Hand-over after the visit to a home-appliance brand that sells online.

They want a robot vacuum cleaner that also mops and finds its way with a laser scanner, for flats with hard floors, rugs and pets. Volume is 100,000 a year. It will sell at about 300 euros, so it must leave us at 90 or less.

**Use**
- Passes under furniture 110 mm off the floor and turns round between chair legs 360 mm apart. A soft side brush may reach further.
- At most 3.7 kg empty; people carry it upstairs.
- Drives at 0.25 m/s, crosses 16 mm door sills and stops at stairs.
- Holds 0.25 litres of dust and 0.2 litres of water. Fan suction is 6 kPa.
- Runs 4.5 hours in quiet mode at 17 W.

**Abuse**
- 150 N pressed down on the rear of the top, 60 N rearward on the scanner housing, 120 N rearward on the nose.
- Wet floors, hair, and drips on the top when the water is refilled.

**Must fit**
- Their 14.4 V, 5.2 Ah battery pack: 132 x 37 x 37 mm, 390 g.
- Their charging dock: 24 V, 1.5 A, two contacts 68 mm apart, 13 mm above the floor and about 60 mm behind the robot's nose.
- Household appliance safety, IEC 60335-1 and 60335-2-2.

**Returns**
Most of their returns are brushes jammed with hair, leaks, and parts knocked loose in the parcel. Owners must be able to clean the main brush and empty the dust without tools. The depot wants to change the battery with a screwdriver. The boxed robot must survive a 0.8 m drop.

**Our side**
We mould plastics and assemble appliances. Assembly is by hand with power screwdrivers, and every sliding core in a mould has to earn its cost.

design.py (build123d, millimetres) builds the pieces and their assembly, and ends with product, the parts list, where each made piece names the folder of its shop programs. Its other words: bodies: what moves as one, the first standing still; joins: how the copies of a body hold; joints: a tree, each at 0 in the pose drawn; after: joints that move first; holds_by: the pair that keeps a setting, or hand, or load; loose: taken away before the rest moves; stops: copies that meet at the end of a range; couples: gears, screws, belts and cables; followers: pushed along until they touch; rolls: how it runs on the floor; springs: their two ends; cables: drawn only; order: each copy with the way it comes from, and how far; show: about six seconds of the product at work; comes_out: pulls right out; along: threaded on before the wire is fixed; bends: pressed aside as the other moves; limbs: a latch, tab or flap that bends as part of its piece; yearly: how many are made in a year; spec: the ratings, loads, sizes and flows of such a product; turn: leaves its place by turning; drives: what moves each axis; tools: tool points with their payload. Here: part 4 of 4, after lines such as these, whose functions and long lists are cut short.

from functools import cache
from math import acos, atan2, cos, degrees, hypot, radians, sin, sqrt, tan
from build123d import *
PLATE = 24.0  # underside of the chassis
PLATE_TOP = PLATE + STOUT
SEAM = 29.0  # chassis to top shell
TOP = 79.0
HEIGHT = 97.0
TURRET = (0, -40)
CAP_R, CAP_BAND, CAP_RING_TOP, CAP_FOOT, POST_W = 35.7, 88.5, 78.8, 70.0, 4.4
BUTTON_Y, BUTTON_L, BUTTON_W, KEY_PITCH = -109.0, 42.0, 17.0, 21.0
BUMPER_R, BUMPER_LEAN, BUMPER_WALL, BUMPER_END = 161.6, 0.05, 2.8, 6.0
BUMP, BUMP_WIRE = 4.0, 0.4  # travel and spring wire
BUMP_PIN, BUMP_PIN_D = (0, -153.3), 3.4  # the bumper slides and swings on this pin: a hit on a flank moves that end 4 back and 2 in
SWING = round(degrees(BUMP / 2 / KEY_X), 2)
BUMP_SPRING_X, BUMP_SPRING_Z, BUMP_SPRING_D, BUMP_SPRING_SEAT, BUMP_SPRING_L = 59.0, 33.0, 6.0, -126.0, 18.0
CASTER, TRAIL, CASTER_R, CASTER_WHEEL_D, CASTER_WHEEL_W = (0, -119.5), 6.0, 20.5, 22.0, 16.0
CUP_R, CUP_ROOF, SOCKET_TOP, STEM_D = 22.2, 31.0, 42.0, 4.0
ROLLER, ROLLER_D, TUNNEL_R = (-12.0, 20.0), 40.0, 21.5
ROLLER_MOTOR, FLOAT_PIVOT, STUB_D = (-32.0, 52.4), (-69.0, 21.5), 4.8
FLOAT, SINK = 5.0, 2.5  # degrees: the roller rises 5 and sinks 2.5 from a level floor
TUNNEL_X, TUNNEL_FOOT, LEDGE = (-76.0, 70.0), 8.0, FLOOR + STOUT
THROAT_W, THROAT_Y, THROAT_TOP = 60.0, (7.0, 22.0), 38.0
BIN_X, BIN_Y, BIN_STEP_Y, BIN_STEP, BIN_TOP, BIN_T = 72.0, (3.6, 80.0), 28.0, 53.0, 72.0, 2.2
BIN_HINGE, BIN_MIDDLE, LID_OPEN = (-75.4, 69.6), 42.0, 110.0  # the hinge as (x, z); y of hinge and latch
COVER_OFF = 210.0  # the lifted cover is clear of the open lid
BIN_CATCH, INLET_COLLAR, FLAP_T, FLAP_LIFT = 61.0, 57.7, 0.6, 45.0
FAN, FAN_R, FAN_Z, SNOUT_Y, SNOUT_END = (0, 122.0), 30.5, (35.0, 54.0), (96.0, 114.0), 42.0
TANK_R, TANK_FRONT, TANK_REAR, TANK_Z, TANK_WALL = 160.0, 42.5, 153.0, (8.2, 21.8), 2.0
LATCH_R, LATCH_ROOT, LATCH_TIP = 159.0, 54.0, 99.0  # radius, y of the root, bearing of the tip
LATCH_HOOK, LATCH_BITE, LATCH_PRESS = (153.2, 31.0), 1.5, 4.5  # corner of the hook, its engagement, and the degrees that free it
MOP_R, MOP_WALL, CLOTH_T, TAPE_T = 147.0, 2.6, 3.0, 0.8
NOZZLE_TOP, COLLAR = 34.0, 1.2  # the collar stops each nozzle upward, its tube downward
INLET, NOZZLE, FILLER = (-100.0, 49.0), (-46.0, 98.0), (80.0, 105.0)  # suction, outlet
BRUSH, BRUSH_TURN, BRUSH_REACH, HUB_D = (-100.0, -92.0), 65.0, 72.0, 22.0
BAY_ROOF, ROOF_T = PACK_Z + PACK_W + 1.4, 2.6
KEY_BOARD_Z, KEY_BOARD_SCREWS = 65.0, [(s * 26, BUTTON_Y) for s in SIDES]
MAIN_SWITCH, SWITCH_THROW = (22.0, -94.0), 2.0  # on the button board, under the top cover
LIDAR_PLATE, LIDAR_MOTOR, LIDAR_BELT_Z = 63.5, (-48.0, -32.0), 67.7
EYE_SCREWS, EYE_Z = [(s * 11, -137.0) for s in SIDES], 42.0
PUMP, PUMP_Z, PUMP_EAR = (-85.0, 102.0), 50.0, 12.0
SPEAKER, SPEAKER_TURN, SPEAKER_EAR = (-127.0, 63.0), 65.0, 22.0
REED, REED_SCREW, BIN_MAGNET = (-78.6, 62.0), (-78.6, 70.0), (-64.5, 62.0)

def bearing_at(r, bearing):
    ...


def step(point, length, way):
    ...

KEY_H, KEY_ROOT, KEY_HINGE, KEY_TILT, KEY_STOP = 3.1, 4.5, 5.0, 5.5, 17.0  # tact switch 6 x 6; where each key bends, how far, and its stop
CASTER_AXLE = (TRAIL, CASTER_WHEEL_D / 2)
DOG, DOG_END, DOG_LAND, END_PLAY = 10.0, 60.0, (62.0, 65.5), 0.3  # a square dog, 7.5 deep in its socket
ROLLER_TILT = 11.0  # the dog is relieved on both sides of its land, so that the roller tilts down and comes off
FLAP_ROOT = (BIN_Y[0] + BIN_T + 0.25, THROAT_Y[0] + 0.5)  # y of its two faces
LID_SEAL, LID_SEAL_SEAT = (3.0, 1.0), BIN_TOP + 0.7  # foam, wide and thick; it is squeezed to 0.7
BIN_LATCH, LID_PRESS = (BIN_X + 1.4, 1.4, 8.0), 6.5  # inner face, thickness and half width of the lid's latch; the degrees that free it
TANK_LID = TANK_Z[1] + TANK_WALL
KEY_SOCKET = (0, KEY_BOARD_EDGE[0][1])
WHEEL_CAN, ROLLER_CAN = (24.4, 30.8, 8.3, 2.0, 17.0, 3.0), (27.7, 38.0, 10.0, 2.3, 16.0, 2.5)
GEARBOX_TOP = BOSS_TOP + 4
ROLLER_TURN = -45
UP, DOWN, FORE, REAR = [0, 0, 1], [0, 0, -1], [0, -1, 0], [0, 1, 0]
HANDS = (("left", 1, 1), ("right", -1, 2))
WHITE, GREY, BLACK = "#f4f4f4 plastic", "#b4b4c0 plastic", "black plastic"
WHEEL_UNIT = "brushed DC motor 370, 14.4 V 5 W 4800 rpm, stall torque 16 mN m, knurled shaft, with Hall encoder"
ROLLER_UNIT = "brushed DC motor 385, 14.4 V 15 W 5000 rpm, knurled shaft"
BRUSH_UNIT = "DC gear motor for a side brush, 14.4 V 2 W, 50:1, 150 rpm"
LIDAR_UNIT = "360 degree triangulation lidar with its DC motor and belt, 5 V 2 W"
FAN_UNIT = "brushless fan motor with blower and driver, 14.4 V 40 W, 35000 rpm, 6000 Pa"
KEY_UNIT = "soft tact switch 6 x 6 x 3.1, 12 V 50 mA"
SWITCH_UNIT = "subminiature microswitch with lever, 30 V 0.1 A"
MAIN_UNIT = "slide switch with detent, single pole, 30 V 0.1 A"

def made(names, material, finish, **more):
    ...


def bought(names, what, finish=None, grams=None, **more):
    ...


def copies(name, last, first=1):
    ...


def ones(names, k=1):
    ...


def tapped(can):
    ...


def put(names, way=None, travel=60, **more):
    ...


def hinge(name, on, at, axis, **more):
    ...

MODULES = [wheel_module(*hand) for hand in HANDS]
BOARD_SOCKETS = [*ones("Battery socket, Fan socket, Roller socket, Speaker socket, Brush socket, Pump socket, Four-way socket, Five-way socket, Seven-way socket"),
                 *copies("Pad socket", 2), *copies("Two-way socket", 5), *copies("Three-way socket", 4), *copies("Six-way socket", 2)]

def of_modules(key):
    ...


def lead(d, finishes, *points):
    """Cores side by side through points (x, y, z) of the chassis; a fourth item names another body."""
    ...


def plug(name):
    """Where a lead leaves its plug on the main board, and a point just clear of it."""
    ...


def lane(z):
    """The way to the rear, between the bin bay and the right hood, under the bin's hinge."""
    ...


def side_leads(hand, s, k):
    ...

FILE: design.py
POWER, SWITCH, SENSOR = ("red rubber", "black rubber"), ("blue rubber", "black rubber"), ("red rubber", "yellow rubber", "black rubber")
FOUR = ("white rubber", *SENSOR)

# Electrics
# Rail     Source                                          Volts       Current
# Dock     the two charging pads                           24          1.5 A, through a diode to the charger: 16.5 V, ended by its timer
# Pack     4S2P cells, through the 6.3 A fuse              14.4        switched off, only the idle charger hangs on it: 12 uA
# Battery  Pack, through the main switch's MOSFET          14.4        1.2 A in quiet mode, 6 A at the peak
# +5V      step-down converter on the battery rail         5           1.5 A
# +3V3     regulator on +5V, for controller and radio      3.3         0.4 A at the peak, 5 mA asleep
# Run      +5V, through a MOSFET; off when parked          5           1.1 A: mapping computer, lidar, pump, amplifier
# Sense    regulator on Run                                3.3         0.1 A
#
# Load                   Driver or input                              Peak    Socket and lead
# Wheel motors           one DRV8871 H-bridge each, battery rail      0.8 A   left wheel, right wheel; a loop at the arm
# Encoders               controller inputs, Sense                             the same six-way plugs
# Roller motor           low-side MOSFET with diode and shunt         1.8 A   roller; it has slack for the housing's float
# Side brush motor       low-side MOSFET with diode and shunt         0.4 A   brush
# Fan                    its own driver: speed line and tachometer    2.8 A   fan, along the right hood
# Lidar and its motor    mapping computer's serial line, MOSFET       0.4 A   lidar
# Pump                   low-side MOSFET with diode, Run              0.4 A   pump, along the right hood
# Speaker                class D amplifier, Run                       0.4 A   speaker, along the right hood
# Bin switch             controller input                                     reed, along the right hood
# Lift, bumper switches  controller inputs                                    lift and bumper, left and right
# Drop sensors           controller inputs, Sense                             front drop and side drop, left and right
# Front eye              controller inputs, Sense                             eye
# Buttons and lamp       controller inputs and output                         keys
# Main switch            gate of the MOSFET behind the fuse           0.1 mA  keys
# The main switch cuts all drives; the start button, either lift switch and the controller's watchdog turn their drivers off. The wheels brake through their bridges.
# When an encoder shows a wheel slowing, the controller halves the fan's power; that keeps the battery rail below 6 A.
LEADS = [
    *[cores for hand in HANDS for cores in side_leads(*hand)],
    # The battery's lead lies along the pack, which can so be lowered out of its bay before it is unplugged
    lead(1.3, ("red rubber", *SENSOR, "black rubber"), *plug("battery"), (47, -71, 62), (48, -65.5, 58.5), (43, -64.5, 54.6), *[(x, -64.5, BAY_ROOF - 0.7) for x in (36, 30, -30)]),
    lead(1.3, POWER, *plug("roller"), (18.5, -70, 60.6), (22, -58, 60.6), (25.5, -47, 58), (27, -40, 54.2), (31, -38, 54, "roller frame"), (TUNNEL_X[1] - ROLLER_CAN[1], -38, 54, "roller frame")),
    # The keys' lead is 160 long: it is plugged in at the board's corner with the shell held 100 above, and then folds ahead of the left hood
    lead(1.0, SWITCH + FOUR[:3], *plug("keys"), (70, -125.6, 62.6), (78, -118, 62.6), (91, -106, 55), (99, -100, 58), (98, -98, 65.4), (88, -99, 68.6), (62, -97, 69.6), (42, -85, 69.6), (12, -83, 69.3), (3, -84, 69),
         *[(0, BUTTON_Y + KEY_SOCKET[1] + out, 69) for out in (2.6, 2)]),
    lead(1.0, FOUR + POWER, *plug("lidar"), (-4, -71, 61), (-4, -61.6, 60.2)),
    lead(0.9, POWER, (-22, -40, 60), (-29, -38, 58.5), (-36.2, -35, 57)),
    lead(0.9, FOUR, *plug("eye"), (3.6, -142.2, 60.6), (3.6, -143.5, EYE_Z + 14)),
    lead(1.0, POWER, *plug("brush"), (-8, -142, 65), (-18, -142.6, 67.4), (-34, -140, 67.4), (-56, -132, 66), (-76, -115, 65), (-86, -105, 62), (-87.5, -103.5, GEARBOX_TOP + 18)),
    lead(1.3, FOUR, *plug("fan"), (-52, -67, 62), *lane(60.8), (-78.4, 76, 61.6), (-64, 92, 62), (-44, 102, 60), (-37, 112, 51), (-30.2, 118, 46)),
    lead(1.0, POWER, *plug("pump"), (-17, -71, 61), (-24, -62, 60), (-36, -57, 59.6), *lane(59.2), (-79, 68, 59), (-88, 81, 58), (-100, 88, 54), (-101, PUMP[1] - 7, PUMP_Z)),
    lead(1.0, POWER, *plug("speaker"), (-23.2, -71, 60.4), (-26, -64.6, 58.4), (-37, -60, 58), *lane(57.8), (-79, 59, 57.6), (-89, 65, 58), (-106, 58, 58.6), (*step(SPEAKER, 7, SPEAKER_TURN - 90), 58)),
    lead(0.9, SWITCH, *plug("reed"), (-38.4, -71, 61), (-46, -63, 58.4), *lane(56.2)[:3], (-78.6, 40, 54), (-78.6, 55, 50), (*REED, 44), (*REED, PLATE_TOP + 13)),
    # Silicone water tubes, 2 x 4: from the pump to the inlet elbow and to the nozzle
    lead(4, ["clear"], *[(PUMP[0] + x, PUMP[1] + 4, PUMP_Z) for x in (17, 23)], (-51, 117, 54), (-62, 128, 59), (-80, 123, 63), (-99, 100, 63), (-105, 76, 59), (-101, 56, 48), (*INLET, NOZZLE_TOP + 1), (*INLET, SEAM)),
    lead(4, ["clear"], *[(PUMP[0] + x, PUMP[1] - 4, PUMP_Z) for x in (17, 22)], (NOZZLE[0] - 5, NOZZLE[1], PUMP_Z - 4.5), (*NOZZLE, NOZZLE_TOP + 1), (*NOZZLE, SEAM)),
]

product = {
    "name": "Robot vacuum cleaner and mop with laser scanner",
    "yearly": 100000,
    "pieces": {
        **made("Top cover, Top shell, Button panel, Bumper, Lower strip, Brush hub", "ABS", WHITE),
        **made("Bottom cover", "ABS V0", WHITE),
        **made("Turret cap", "PC-ABS", WHITE),
        **made("Chassis", "ABS V0", GREY),
        **made("Window", "PC", "#0b0b0d plastic"),
        **made("Rub strip", "TPE", GREY),
        **made("Left gearcase, Right gearcase, Left gearcase lid, Right gearcase lid", "PC-ABS", "dark grey plastic"),
        **made("Left hood, Right hood, Fan duct, Exhaust duct", "ABS V0", "#e4e4e4 plastic"),
        **made("Wheel hub, Roller housing, Belt cover, End plate, Roller guard, Roller core", "ABS", "#6a6d72 plastic"),
        **made("Belt case", "PA6-GF30", "#6a6d72 plastic"),  # it carries the warm roller motor
        **made("Motor pinion, Second gear, Drive dog", "PA6", "#e8dfc4 plastic"),
        **made("First gear, Output gear, Motor pulley, Roller pulley, Drive plug, Idle plug, Bearing cap", "acetal (POM)", WHITE),
        **made("Caster body, Caster wheel", "acetal (POM)", BLACK),
        **made("Tyre, Brush arms, Floor lip", "TPE", "black rubber"),
        **made("Roller blade", "TPE", "#12808c plastic"),
        **made("Wheel spring, Bumper spring", "stainless steel 304", "stainless steel"),
        **made("Caster stem", "stainless steel 304", "stainless steel"),
        **made("Fan cradle", "rubber EPDM", "black rubber"),
        **made("Bellows, Inlet flap", "silicone", "black rubber"),
        **made("Filler plug, Port seal", "silicone", "#c8c8c8 plastic"),
        **made("Dust bin, Bin lid", "ABS", "clear"),
        **made("Duct gasket, Snout gasket, Inlet ring, Muffler, Battery pad, Lid seal", "foam", "black rubber"),
        **made("Tank, Tank lid", "ABS", "#12808c plastic"),
        **made("Mop plate", "ABS", BLACK),
        **made("Cloth", "fabric", "#c9c9c6 fabric"),
        **made("Charging pad", "brass C260", "nickel"),
        **made("Main board, Button board", "FR4", "green plastic"),
        **bought("Shell screw, Bottom screw, Wheel screw, Board screw", "TAPPING 2.9x9.5"),
        **bought("Lidar screw", "TAPPING 2.9x16"),
        **bought("Switch screw", "TAPPING 2x10"),
        **bought("Hood screw", "TAPPING 2.2x9.5"),
        **bought("Bumper screw, Gearcase screw, Housing screw, Belt cover screw, Mop screw, Brush screw, Rear board screw, Button board screw, Pad screw, Module screw", "TAPPING 2.2x6.5"),
        **bought("Wheel motor screw", "ISO7045 M3x5"),  # both motor screws with a locking patch
        **bought("Roller motor screw", "ISO7045 M2.5x5"),
        **bought("Cover magnet, Shell magnet, Bin magnet", "MAGNET 6x3"),
        **bought("Gear pin", "ISO2338 2x16"),
        **bought("Arm pin", "knurled steel pin 3 x 28", "steel", 1.5),
        **bought("Caster axle", "knurled steel pin 3 x 24", "steel", 1.3),
        **bought("Lid pin", "knurled steel pin 2 x 36", "steel", 0.9),
        **bought("Roller pin", "knurled steel pin 3 x 14", "steel", 0.8),
        **bought("Caster clip", "DIN6799 3.2"),

        **bought("Wheel bearing inner, Wheel bearing outer", "BEARING 688"),
        **bought("Pulley bearing inner, Pulley bearing outer", "BEARING 686"),
        **bought("Idle bearing inner, Idle bearing outer", "BEARING 683"),
        **bought("Wheel motor", WHEEL_UNIT, "zinc steel", 51, threads=tapped(WHEEL_CAN)),
        **bought("Wheel rotor", WHEEL_UNIT, "blackened steel", 2),
        **bought("Wheel encoder", WHEEL_UNIT, "green plastic", 2),
        **bought("Roller motor", ROLLER_UNIT, "zinc steel", 80, threads=tapped(ROLLER_CAN)),
        **bought("Roller rotor", ROLLER_UNIT, "steel", 1.5),
        **bought("Toothed belt", "toothed belt 2GT-124, 5 wide", "black rubber", 1, material="rubber"),
        **bought("Bristle strip", "nylon strip brush, 10 high, with a pliant back", BLACK, 3, material="PA6"),
        **bought("Tuft", "bundle of nylon bristles, 40 long", BLACK, 0.4, material="PA6"),
        **bought("Brush gearmotor", BRUSH_UNIT, "#d8d8d8 plastic", 48),
        **bought("Brush shaft", BRUSH_UNIT, WHITE, 2, material="acetal (POM)"),
        **bought("Lidar base", LIDAR_UNIT, BLACK, 78),
        **bought("Lidar head", LIDAR_UNIT, "#0a0f1a plastic", 72),
        **bought("Lidar motor", LIDAR_UNIT, "zinc steel", 23),
        **bought("Lidar pulley", LIDAR_UNIT, "brass", 1.5),
        **bought("Lidar belt", LIDAR_UNIT, "black rubber", 1, material="rubber"),
        **bought("Fan housing", FAN_UNIT, BLACK, 135),
        **bought("Impeller", FAN_UNIT, "#d8d8d8 plastic", 35),
        **bought("Filter", "pleated HEPA air filter with mesh and foam, 104 x 31 x 11", WHITE, 12),
        **bought("Battery", "lithium-ion battery pack 4S2P 18650, 14.4 V 5200 mAh, with protection, fuse and thermistor", "#2a56b8 plastic", 390),
        **bought("Microswitch", SWITCH_UNIT, BLACK, 0.6),
        **bought("Switch lever", SWITCH_UNIT, "stainless steel", 0.14, material="stainless spring steel 301"),
        **bought("Drop sensor", "infrared drop sensor 3.3 V", BLACK, 4),
        **bought("Front eye", "infrared obstacle and dock sensor module 3.3 V", BLACK, 10),
        **bought("Speaker", "boxed speaker 8 ohm 1 W", BLACK, 18),
        **bought("Reed switch", "cased reed switch 30 V 0.1 A", BLACK, 2),
        **bought("Pump", "diaphragm water pump 5 V 2 W, with check valves", "#d8d8d8 plastic", 26),
        **bought("Nozzle", "hose connector for 2 mm bore, 10 long", WHITE, 0.2),
        **bought("Inlet elbow", "elbow hose connector for 2 mm bore", WHITE, 0.5),
        **bought("Tank valve", "elbow check valve for water, 2 mm bore, opens at 7 kPa", WHITE, 0.5),
        **bought("Hook tape", "self-adhesive hook-and-loop tape 18 x 120", BLACK, 1, material="fabric"),
        **bought("Cloth binding", "polyester binding tape, 12 wide", "#c9c9c6 fabric", 1.5, material="fabric"),
        **bought("Main switch", MAIN_UNIT, "zinc steel", 0.4),
        **bought("Main slider", MAIN_UNIT, "red plastic", 0.05),
        **bought("Tact switch", KEY_UNIT, BLACK, 0.15),
        **bought("Tact plunger", KEY_UNIT, "grey rubber", 0.01, material="silicone"),
        **bought("Fan socket", "JST XH 4-way socket with plug, 3 A a pin", WHITE, 1),
        **bought("Button socket", "JST PH 6-way socket with plug, 2 A a pin", WHITE, 0.6),
        **bought("Battery socket", "JST XH 5-way socket with plug, 3 A a pin", WHITE, 1.2),
        **bought("Roller socket", "Molex SPOX 2-way socket with plug, 3 A a pin", WHITE, 0.5),
        **bought("Pad socket", "JST ZE 2-way socket with plug, 2 A a pin", WHITE, 0.3),
        **{f"{word} socket": {"bought": f"Molex PicoBlade {pins}-way socket with plug, 1 A a pin", "finish": WHITE, "grams": pins / 20} for pins, word in enumerate(("Speaker", "Brush", "Pump"), 2)},
        **{f"{word}-way socket": {"bought": f"JST PH {pins}-way socket with plug, 2 A a pin", "finish": WHITE, "grams": pins / 10} for pins, word in enumerate(("Two", "Three", "Four", "Five", "Six", "Seven"), 2)},
    },
    "bodies": {
        "chassis": ["Chassis-1"],
        "top cover": ["Top cover-1", *copies("Cover magnet", 4)],
        "main switch": ["Main slider-1"],
        "bin": ones("Dust bin, Lid pin, Inlet flap, Filter, Bin magnet"),
        "bin lid": ones("Bin lid, Lid seal"),
        "tank": [*ones("Tank, Tank lid, Filler plug, Port seal, Tank valve, Mop plate"), *copies("Mop screw", 4), *copies("Hook tape", 3)],
        "cloth": ones("Cloth, Cloth binding"),
        "bumper": [*ones("Bumper, Window, Rub strip, Lower strip"), *copies("Bumper screw", 6), *copies("Bumper spring", 2)],
        **MODULES[0]["bodies"],
        **MODULES[1]["bodies"],
        "caster": ones("Caster body, Caster stem, Caster clip, Caster axle"),
        "caster wheel": ["Caster wheel-1"],
        "roller frame": [*ones("Roller housing, Belt case, Belt cover, End plate, Bearing cap, Roller guard, Floor lip, Roller motor, Toothed belt, Pulley bearing outer, Idle bearing outer"),
                         *copies("Housing screw", 4), *copies("Belt cover screw", 2), *copies("Roller motor screw", 2)],
        "roller": [*ones("Roller pulley, Drive dog, Pulley bearing inner, Idle bearing inner, Roller pin, Roller core, Drive plug, Idle plug"), *copies("Roller blade", 2), *copies("Bristle strip", 2)],
        "roller rotor": ones("Roller rotor, Motor pulley"),
        "side brush": [*ones("Brush shaft, Brush hub, Brush arms, Brush screw"), *copies("Tuft", 3)],
        "lidar": ["Lidar head-1"],
        "lidar rotor": ["Lidar pulley-1"],
        "fan": ["Impeller-1"],
    },
    "joins": [
        *of_modules("joins"),
        *[[magnet, "Top cover-1", "glue"] for magnet in copies("Cover magnet", 4)],
        *[[magnet, "Top shell-1", "glue"] for magnet in copies("Shell magnet", 4)],
        *[[tuft, "Brush arms-1", "overmould"] for tuft in copies("Tuft", 3)],
        *[[row, "Roller core-1", how] for name, how in (("Roller blade", "overmould"), ("Bristle strip", "press")) for row in copies(name, 2)],
        *[[spring, "Bumper-1", "press"] for spring in copies("Bumper spring", 2)],
        *[[tape, "Mop plate-1", "glue"] for tape in copies("Hook tape", 3)],
        *[[part, "Button board-1", "solder"] for part in (*copies("Tact switch", 2), *ones("Button socket, Main switch"))],
        *[[socket, "Main board-1", "solder"] for socket in BOARD_SOCKETS],
        *[[*ones(pair), how] for pair, how in (
            ("Window, Bumper", "snap"), ("Caster stem, Caster body", "press"), ("Caster axle, Caster body", "press"), ("Caster clip, Caster stem", "snap"),
            ("Roller guard, Roller housing", "snap"), ("Motor pulley, Roller rotor", "press"), ("Pulley bearing outer, Belt case", "press"), ("Roller pulley, Pulley bearing inner", "press"),
            ("Idle bearing outer, Bearing cap", "press"), ("Roller pin, Idle bearing inner", "press"), ("Roller pin, Idle plug", "press"), ("Idle plug, Roller core", "press"), ("Drive plug, Roller core", "press"),
            ("Drive dog, Roller pulley", "press"), ("Lid pin, Dust bin", "press"), ("Inlet flap, Dust bin", "press"), ("Lid seal, Bin lid", "glue"), ("Nozzle, Chassis", "press"), ("Inlet elbow, Chassis", "press"),
            ("Bellows, Chassis", "press"), ("Filter, Dust bin", "snap"), ("Bin magnet, Dust bin", "glue"), ("Duct gasket, Fan duct", "glue"), ("Snout gasket, Fan housing", "press"), ("Muffler, Chassis", "glue"), ("Battery pad, Chassis", "glue"),
            ("Tank lid, Tank", "weld"), ("Filler plug, Tank lid", "press"), ("Port seal, Tank", "press"), ("Tank valve, Port seal", "press"), ("Cloth binding, Cloth", "sew"), ("Brush arms, Brush hub", "overmould"))],
    ],
    "joints": [
        *of_modules("joints"),
        {"name": "bumper", "type": "turn-slide", "on": "chassis", "moves": "bumper", "at": [*BUMP_PIN, PLATE + 1], "axis": REAR, "about": UP, "range": {"slide": [0, BUMP], "turn": [-SWING, SWING]}, "after": {"bumper.slide": BUMP / 2}},
        {"name": "top cover", "type": "slide", "on": "chassis", "moves": "top cover", "at": [0, 0, TOP], "axis": UP, "range": [0, COVER_OFF], "loose": True},  # four pairs of magnets hold it, and it lifts right off
        {"name": "main switch", "type": "slide", "on": "chassis", "moves": "main switch", "at": [*MAIN_SWITCH, KEY_BOARD_Z + 5], "axis": [-1, 0, 0], "range": [0, SWITCH_THROW], "holds_by": ones("Main slider, Main switch")},
        {"name": "bin", "type": "slide", "on": "chassis", "moves": "bin", "at": [0, 50, BIN_STEP], "axis": UP, "range": [0, 50], "comes_out": True, "after": {"top cover": COVER_OFF}, "holds_by": "hand"},  # it stands by its weight
        hinge("bin lid", "bin", (BIN_HINGE[0], BIN_MIDDLE, BIN_HINGE[1]), FORE, range=[0, LID_OPEN], after={"top cover": COVER_OFF, "bin": 50, "lid latch": LID_PRESS}, holds_by=ones("Bin lid, Dust bin")),
        {"name": "tank", "type": "slide", "on": "chassis", "moves": "tank", "at": [0, 90, TANK_LID], "axis": REAR, "range": [0, 135], "comes_out": True,
         "after": {"left latch": LATCH_PRESS, "right latch": LATCH_PRESS}, "holds_by": ones("Tank, Chassis")},
        {"name": "cloth", "type": "slide", "on": "tank", "moves": "cloth", "at": [0, 90, CLOTH_T], "axis": DOWN, "range": [0, 10], "loose": True},  # it clings to the hook tapes, and peels off
        hinge("caster", "chassis", (*CASTER, CUP_ROOF + 5), UP),
        hinge("caster wheel", "caster", (0, CASTER[1] + TRAIL, CASTER_AXLE[1]), [1, 0, 0]),
        hinge("roller frame", "chassis", (0, *FLOAT_PIVOT), [1, 0, 0], range=[-SINK, FLOAT], holds_by="load", lifted=True),  # it rides on the floor
        hinge("roller", "roller frame", (0, *ROLLER), [1, 0, 0]),  # sweeps rearward, onto the lip and up the throat
        hinge("roller rotor", "roller frame", (TUNNEL_X[1], *ROLLER_MOTOR), [1, 0, 0]),
        hinge("side brush", "chassis", (*BRUSH, PLATE), UP),
        hinge("lidar", "chassis", (*TURRET, LIDAR_PLATE), UP),
        hinge("lidar rotor", "chassis", (*LIDAR_MOTOR, LIDAR_PLATE), UP),
        hinge("fan", "chassis", (*FAN, FAN_Z[0]), UP),
    ],
    "stops": [
        *of_modules("stops"),
        *[{"joint": "bumper.slide", "at": at, "between": ones("Lower strip, Chassis")} for at in (0, BUMP)],
        *[{"joint": name, "at": KEY_TILT, "between": [name, "Button board-1"]} for name in ("start key", "dock key")],
        *[{"joint": "main switch", "at": at, "between": ones("Main slider, Main switch")} for at in (0, SWITCH_THROW)],
        {"joint": "bin lid", "at": LID_OPEN, "between": ones("Bin lid, Dust bin")},
        {"joint": "roller frame", "at": -SINK, "between": ones("End plate, Bottom cover")},
        {"joint": "roller frame", "at": FLOAT, "between": ones("Roller housing, Chassis")},
    ],
    "couples": [
        *of_modules("couples"),
        {"follows": "roller rotor", "drive": "roller", "between": ones("Motor pulley, Roller pulley"), "belt": "Toothed belt-1"},
        {"follows": "lidar rotor", "drive": "lidar", "between": ones("Lidar pulley, Lidar head"), "belt": "Lidar belt-1"},
    ],
    "springs": [
        *of_modules("springs"),
        *[{"copy": f"Bumper spring-{k}", "from": ["chassis", [s * BUMP_SPRING_X, BUMP_SPRING_SEAT, BUMP_SPRING_Z]], "to": ["bumper", [s * BUMP_SPRING_X, BUMP_SPRING_SEAT - BUMP_SPRING_L, BUMP_SPRING_Z]]} for _, s, k in HANDS],
    ],
    "limbs": [
        *[{"name": name, "of": "Button panel-1", "box": [[min(s * KEY_ROOT, s * BUTTON_L), -BUTTON_W, KEY_BOARD_Z], [max(s * KEY_ROOT, s * BUTTON_L), BUTTON_W, TOP]],
           "at": [s * KEY_ROOT, BUTTON_Y, TOP - 1], "axis": [0, s, 0], "range": [0, KEY_TILT]} for name, s in (("start key", 1), ("dock key", -1))],
        *[{"name": f"{hand} latch", "of": "Tank-1", "box": [[min(s * 145, s * 165), 20, TANK_Z[0]], [max(s * 145, s * 165), LATCH_ROOT - 0.5, TANK_LID + 1]],
           "at": [s * sqrt((LATCH_R - 1) ** 2 - LATCH_ROOT**2), LATCH_ROOT - 0.5, 16], "axis": [0, 0, -s], "range": [0, LATCH_PRESS]} for hand, s, _ in HANDS],
        {"name": "lid latch", "of": "Bin lid-1", "box": [[BIN_X + 0.1, BIN_MIDDLE - 10, BIN_CATCH - 5], [BIN_X + 5, BIN_MIDDLE + 10, LID_SEAL_SEAT - 0.2]],
         "at": [BIN_LATCH[0] + BIN_LATCH[1] / 2, BIN_MIDDLE, LID_SEAL_SEAT - 0.2], "axis": FORE, "range": [0, LID_PRESS]},
        {"name": "inlet flap", "of": "Inlet flap-1", "box": [[-THROAT_W / 2 - 2, FLAP_ROOT[1] + 1, INLET_COLLAR - 1], [THROAT_W / 2 + 2, THROAT_Y[1] + 3, INLET_COLLAR + 2]],
         "at": [0, FLAP_ROOT[1] + 1, INLET_COLLAR + FLAP_T / 2], "axis": [1, 0, 0], "range": [0, FLAP_LIFT]},
    ],
    "followers": of_modules("followers"),
    "bends": [ones("Bellows, Roller housing"), *[[plunger, "Button panel-1"] for plunger in copies("Tact plunger", 2)]],
    "drives": [
        *of_modules("drives"),
        {"joint": "roller", "by": ones("Roller motor, Roller rotor"), "rated": 0.05, "peak": 0.12, "speed": 8300},  # 3.6:1; the peak is at the jam limit of 1.8 A
        {"joint": "side brush", "by": ones("Brush gearmotor, Brush shaft"), "rated": 0.03, "peak": 0.12, "speed": 900},
        {"joint": "lidar", "by": ones("Lidar motor, Lidar pulley"), "rated": 0.005, "peak": 0.015, "speed": 1980},
        {"joint": "fan", "by": ones("Fan housing, Impeller"), "rated": 0.008, "peak": 0.015, "speed": 210000},  # 29 W; a tip speed of 92 m/s gives 6 kPa
    ],
    "rolls": {"along": FORE, "wheels": [["left wheel", "Tyre-1"], ["right wheel", "Tyre-2"], ["caster wheel", "Caster wheel-1"]]},
    "tools": [{"on": "Tank-1", "at": [0, 92, 16], "payload_kg": 0.3}],
    "cables": [core for cores in LEADS for core in cores],
    "order": [
        put("Chassis-1"),
        {"group": "caster", "steps": [put("Caster body-1"), put("Caster stem-1", DOWN, 45), put("Caster wheel-1", DOWN, 30), put("Caster axle-1", [1, 0, 0], 35)]},
        put("@caster", DOWN, 40), put("Caster clip-1", [-1, 0, 0], 10),
        *of_modules("order"),
        put([*copies("Drop sensor", 4), *ones("Front eye, Speaker, Reed switch, Pump")], UP), put(ones("Brush gearmotor, Brush shaft"), UP), put(copies("Module screw", 13), UP),
        put(ones("Nozzle, Inlet elbow"), DOWN, 20), put(copies("Charging pad", 2), DOWN, 15), put(copies("Pad screw", 2), DOWN, 20), put(ones("Bellows, Fan cradle, Muffler"), UP),
        {"group": "fan", "steps": [put(ones("Fan housing, Impeller")), put("Snout gasket-1", [1, 0, 0], 10), put("Inlet ring-1", UP, 10)]}, put("@fan", UP),
        {"group": "duct", "steps": [put("Fan duct-1"), put("Duct gasket-1", FORE, 10)]}, put("@duct", UP), put("Exhaust duct-1", UP),
        {"group": "board", "steps": [put("Main board-1"), put(BOARD_SOCKETS, UP, 10)]},
        put("@board", UP, 30), put([*copies("Board screw", 2), *copies("Rear board screw", 2)], UP, 30),
        put(ones("Lidar base, Lidar head, Lidar motor, Lidar pulley, Lidar belt"), UP, 30), put("Turret cap-1", UP, 30), put(copies("Lidar screw", 4), UP, 45),
        {"group": "roller", "steps": [put("Roller core-1"), put(copies("Roller blade", 2), in_place="poured"), *[put(f"Bristle strip-{k}", [0, *step((0, 0), 1, ROLLER_TURN + 180 * k - 90)], 10) for k in (1, 2)],
                                      put("Drive plug-1", [1, 0, 0], 15), put("Idle plug-1", [-1, 0, 0], 15),
                                      put("Roller pin-1", [-1, 0, 0], 20), put(ones("Idle bearing inner, Idle bearing outer"), [-1, 0, 0], 10), put("Bearing cap-1", [-1, 0, 0], 10)]},
        {"group": "guard", "steps": [put("Roller guard-1"), put("Floor lip-1", UP, 15)]},
        {"group": "roller module", "steps": [
            put("Belt case-1"), put(ones("Roller motor, Roller rotor"), [-1, 0, 0], 20), put(copies("Roller motor screw", 2), [1, 0, 0], 15), put("Motor pulley-1", [1, 0, 0], 15),
            put(ones("Pulley bearing inner, Pulley bearing outer"), [1, 0, 0], 15), put("Toothed belt-1", [1, 0, 0], 15), put("Roller pulley-1", [1, 0, 0], 25), put("Drive dog-1", [-1, 0, 0], 15), put("Belt cover-1", [1, 0, 0], 10),
            put(copies("Belt cover screw", 2), [1, 0, 0], 15), put("Roller housing-1", [-1, 0, 0], 45), put(copies("Housing screw", 2), [1, 0, 0], 20),
            put("End plate-1", [-1, 0, 0], 10), put(copies("Housing screw", 4, 3), [-1, 0, 0], 15)]},
        put("@roller module", DOWN, 75), put("Battery pad-1", DOWN), put("Battery-1", DOWN),
        put("Bottom cover-1", DOWN, 30), put(copies("Bottom screw", 6), DOWN, 35),
        put("@roller", turn={"at": [sum(DOG_LAND) / 2, *ROLLER], "axis": FORE, "angle": ROLLER_TILT}, path=[[-7, 0, -7 * tan(radians(ROLLER_TILT))], [0, 0, -45]]), put("@guard", DOWN, 25),
        {"group": "keys", "steps": [put("Button board-1"), put("Button socket-1", UP, 10), put(ones("Main switch, Main slider"), UP, 10), *[put(ones("Tact switch, Tact plunger", k), UP, 10) for k in (1, 2)]]},
        {"group": "top", "steps": [put("Top shell-1"), put(copies("Shell magnet", 4), UP, 15), put("Button panel-1", DOWN), put("@keys", DOWN), put(copies("Button board screw", 2), DOWN)]},
        put("@top", UP, 75), put(copies("Shell screw", 8), UP, 45),
        {"group": "bumper", "steps": [put("Bumper-1"), put("Rub strip-1", path=[[0, 0, 6], [0, -130, 0]]), put("Window-1", FORE, 130), put(copies("Bumper spring", 2), REAR, 10)]},
        put("@bumper", FORE, 170), put("Lower strip-1", DOWN, 30), put(copies("Bumper screw", 6), DOWN, 35),
        {"group": "side brush", "steps": [put("Brush hub-1"), put(copies("Tuft", 3), UP, 15), put("Brush arms-1", in_place="poured")]},
        put("@side brush", DOWN, 25), put("Brush screw-1", DOWN, 20),
        {"group": "tank", "steps": [put("Tank-1"), put("Port seal-1", FORE, 25), put("Tank valve-1", path=[[0, 5, 0], [0, 0, 20]]), put("Tank lid-1", UP, 15), put("Filler plug-1", UP, 15), put("Mop plate-1", DOWN, 10),
                                    put(copies("Mop screw", 4), DOWN, 15), put(copies("Hook tape", 3), DOWN, 5)]},
        {"group": "cloth", "steps": [put("Cloth-1"), put("Cloth binding-1", in_place="wound")]},
        put("@tank", REAR, 145), put("@cloth", DOWN, 5),
        {"group": "lid", "steps": [put("Bin lid-1"), put("Lid seal-1", DOWN, 20)]},
        {"group": "bin", "steps": [put("Dust bin-1"), put("Bin magnet-1", UP), put("Inlet flap-1", UP, 20), put("@lid", UP, 20), put("Lid pin-1", REAR, 40), put("Filter-1", REAR, 15)]}, put("@bin", UP, 75),
        {"group": "cover", "steps": [put("Top cover-1"), put(copies("Cover magnet", 4), DOWN, 10)]}, put("@cover", UP, 30),
    ],
    "show": [
        {"move": {"start key": KEY_TILT}, "seconds": 0.3},
        {"move": {"start key": 0, "lidar": 720, "side brush": 360, "roller": 720, "fan": 1440, "inlet flap": FLAP_LIFT}, "seconds": 1, "steady": True},
        {"move": {"roll": 260, "lidar": 2520, "side brush": 1440, "roller": 2880, "fan": 5760, "roller frame": FLOAT}, "seconds": 2.4, "steady": True},
        {"move": {"bumper.slide": BUMP, "lidar": 2880, "roller frame": 0, "caster": 180}, "seconds": 0.4},
        {"move": {"roll": 0, "bumper.slide": 0, "lidar": 4320, "side brush": 2160, "roller": 4320, "fan": 8640}, "seconds": 2, "steady": True},
    ],
    "spec": {"size": [325, 325, HEIGHT], "grams": 3300, "volts": 14.4, "watts": 17, "run_hours": 4.5,
             "loads": [{"on": "Top cover-1", "newtons": 150, "way": DOWN, "at": [0, 100, TOP]}, {"on": "Turret cap-1", "newtons": 60, "way": [0, 1, 0], "at": [0, TURRET[1] - CAP_R, 92]},
                       {"on": "Bumper-1", "newtons": 120, "way": [0, 1, 0], "at": [0, -BUMPER_R, 30]}, {"joint": "left wheel", "newton_metres": 0.52}],
             "flows": [{"of": "air", "bar": 0.06, "in": [0, THROAT_Y[0] + 7, THROAT_TOP - 8], "out": [*[round(v, 1) for v in bearing_at(148, 119)], 52], "open": {"inlet flap": FLAP_LIFT}, "bore": 8}]},
}
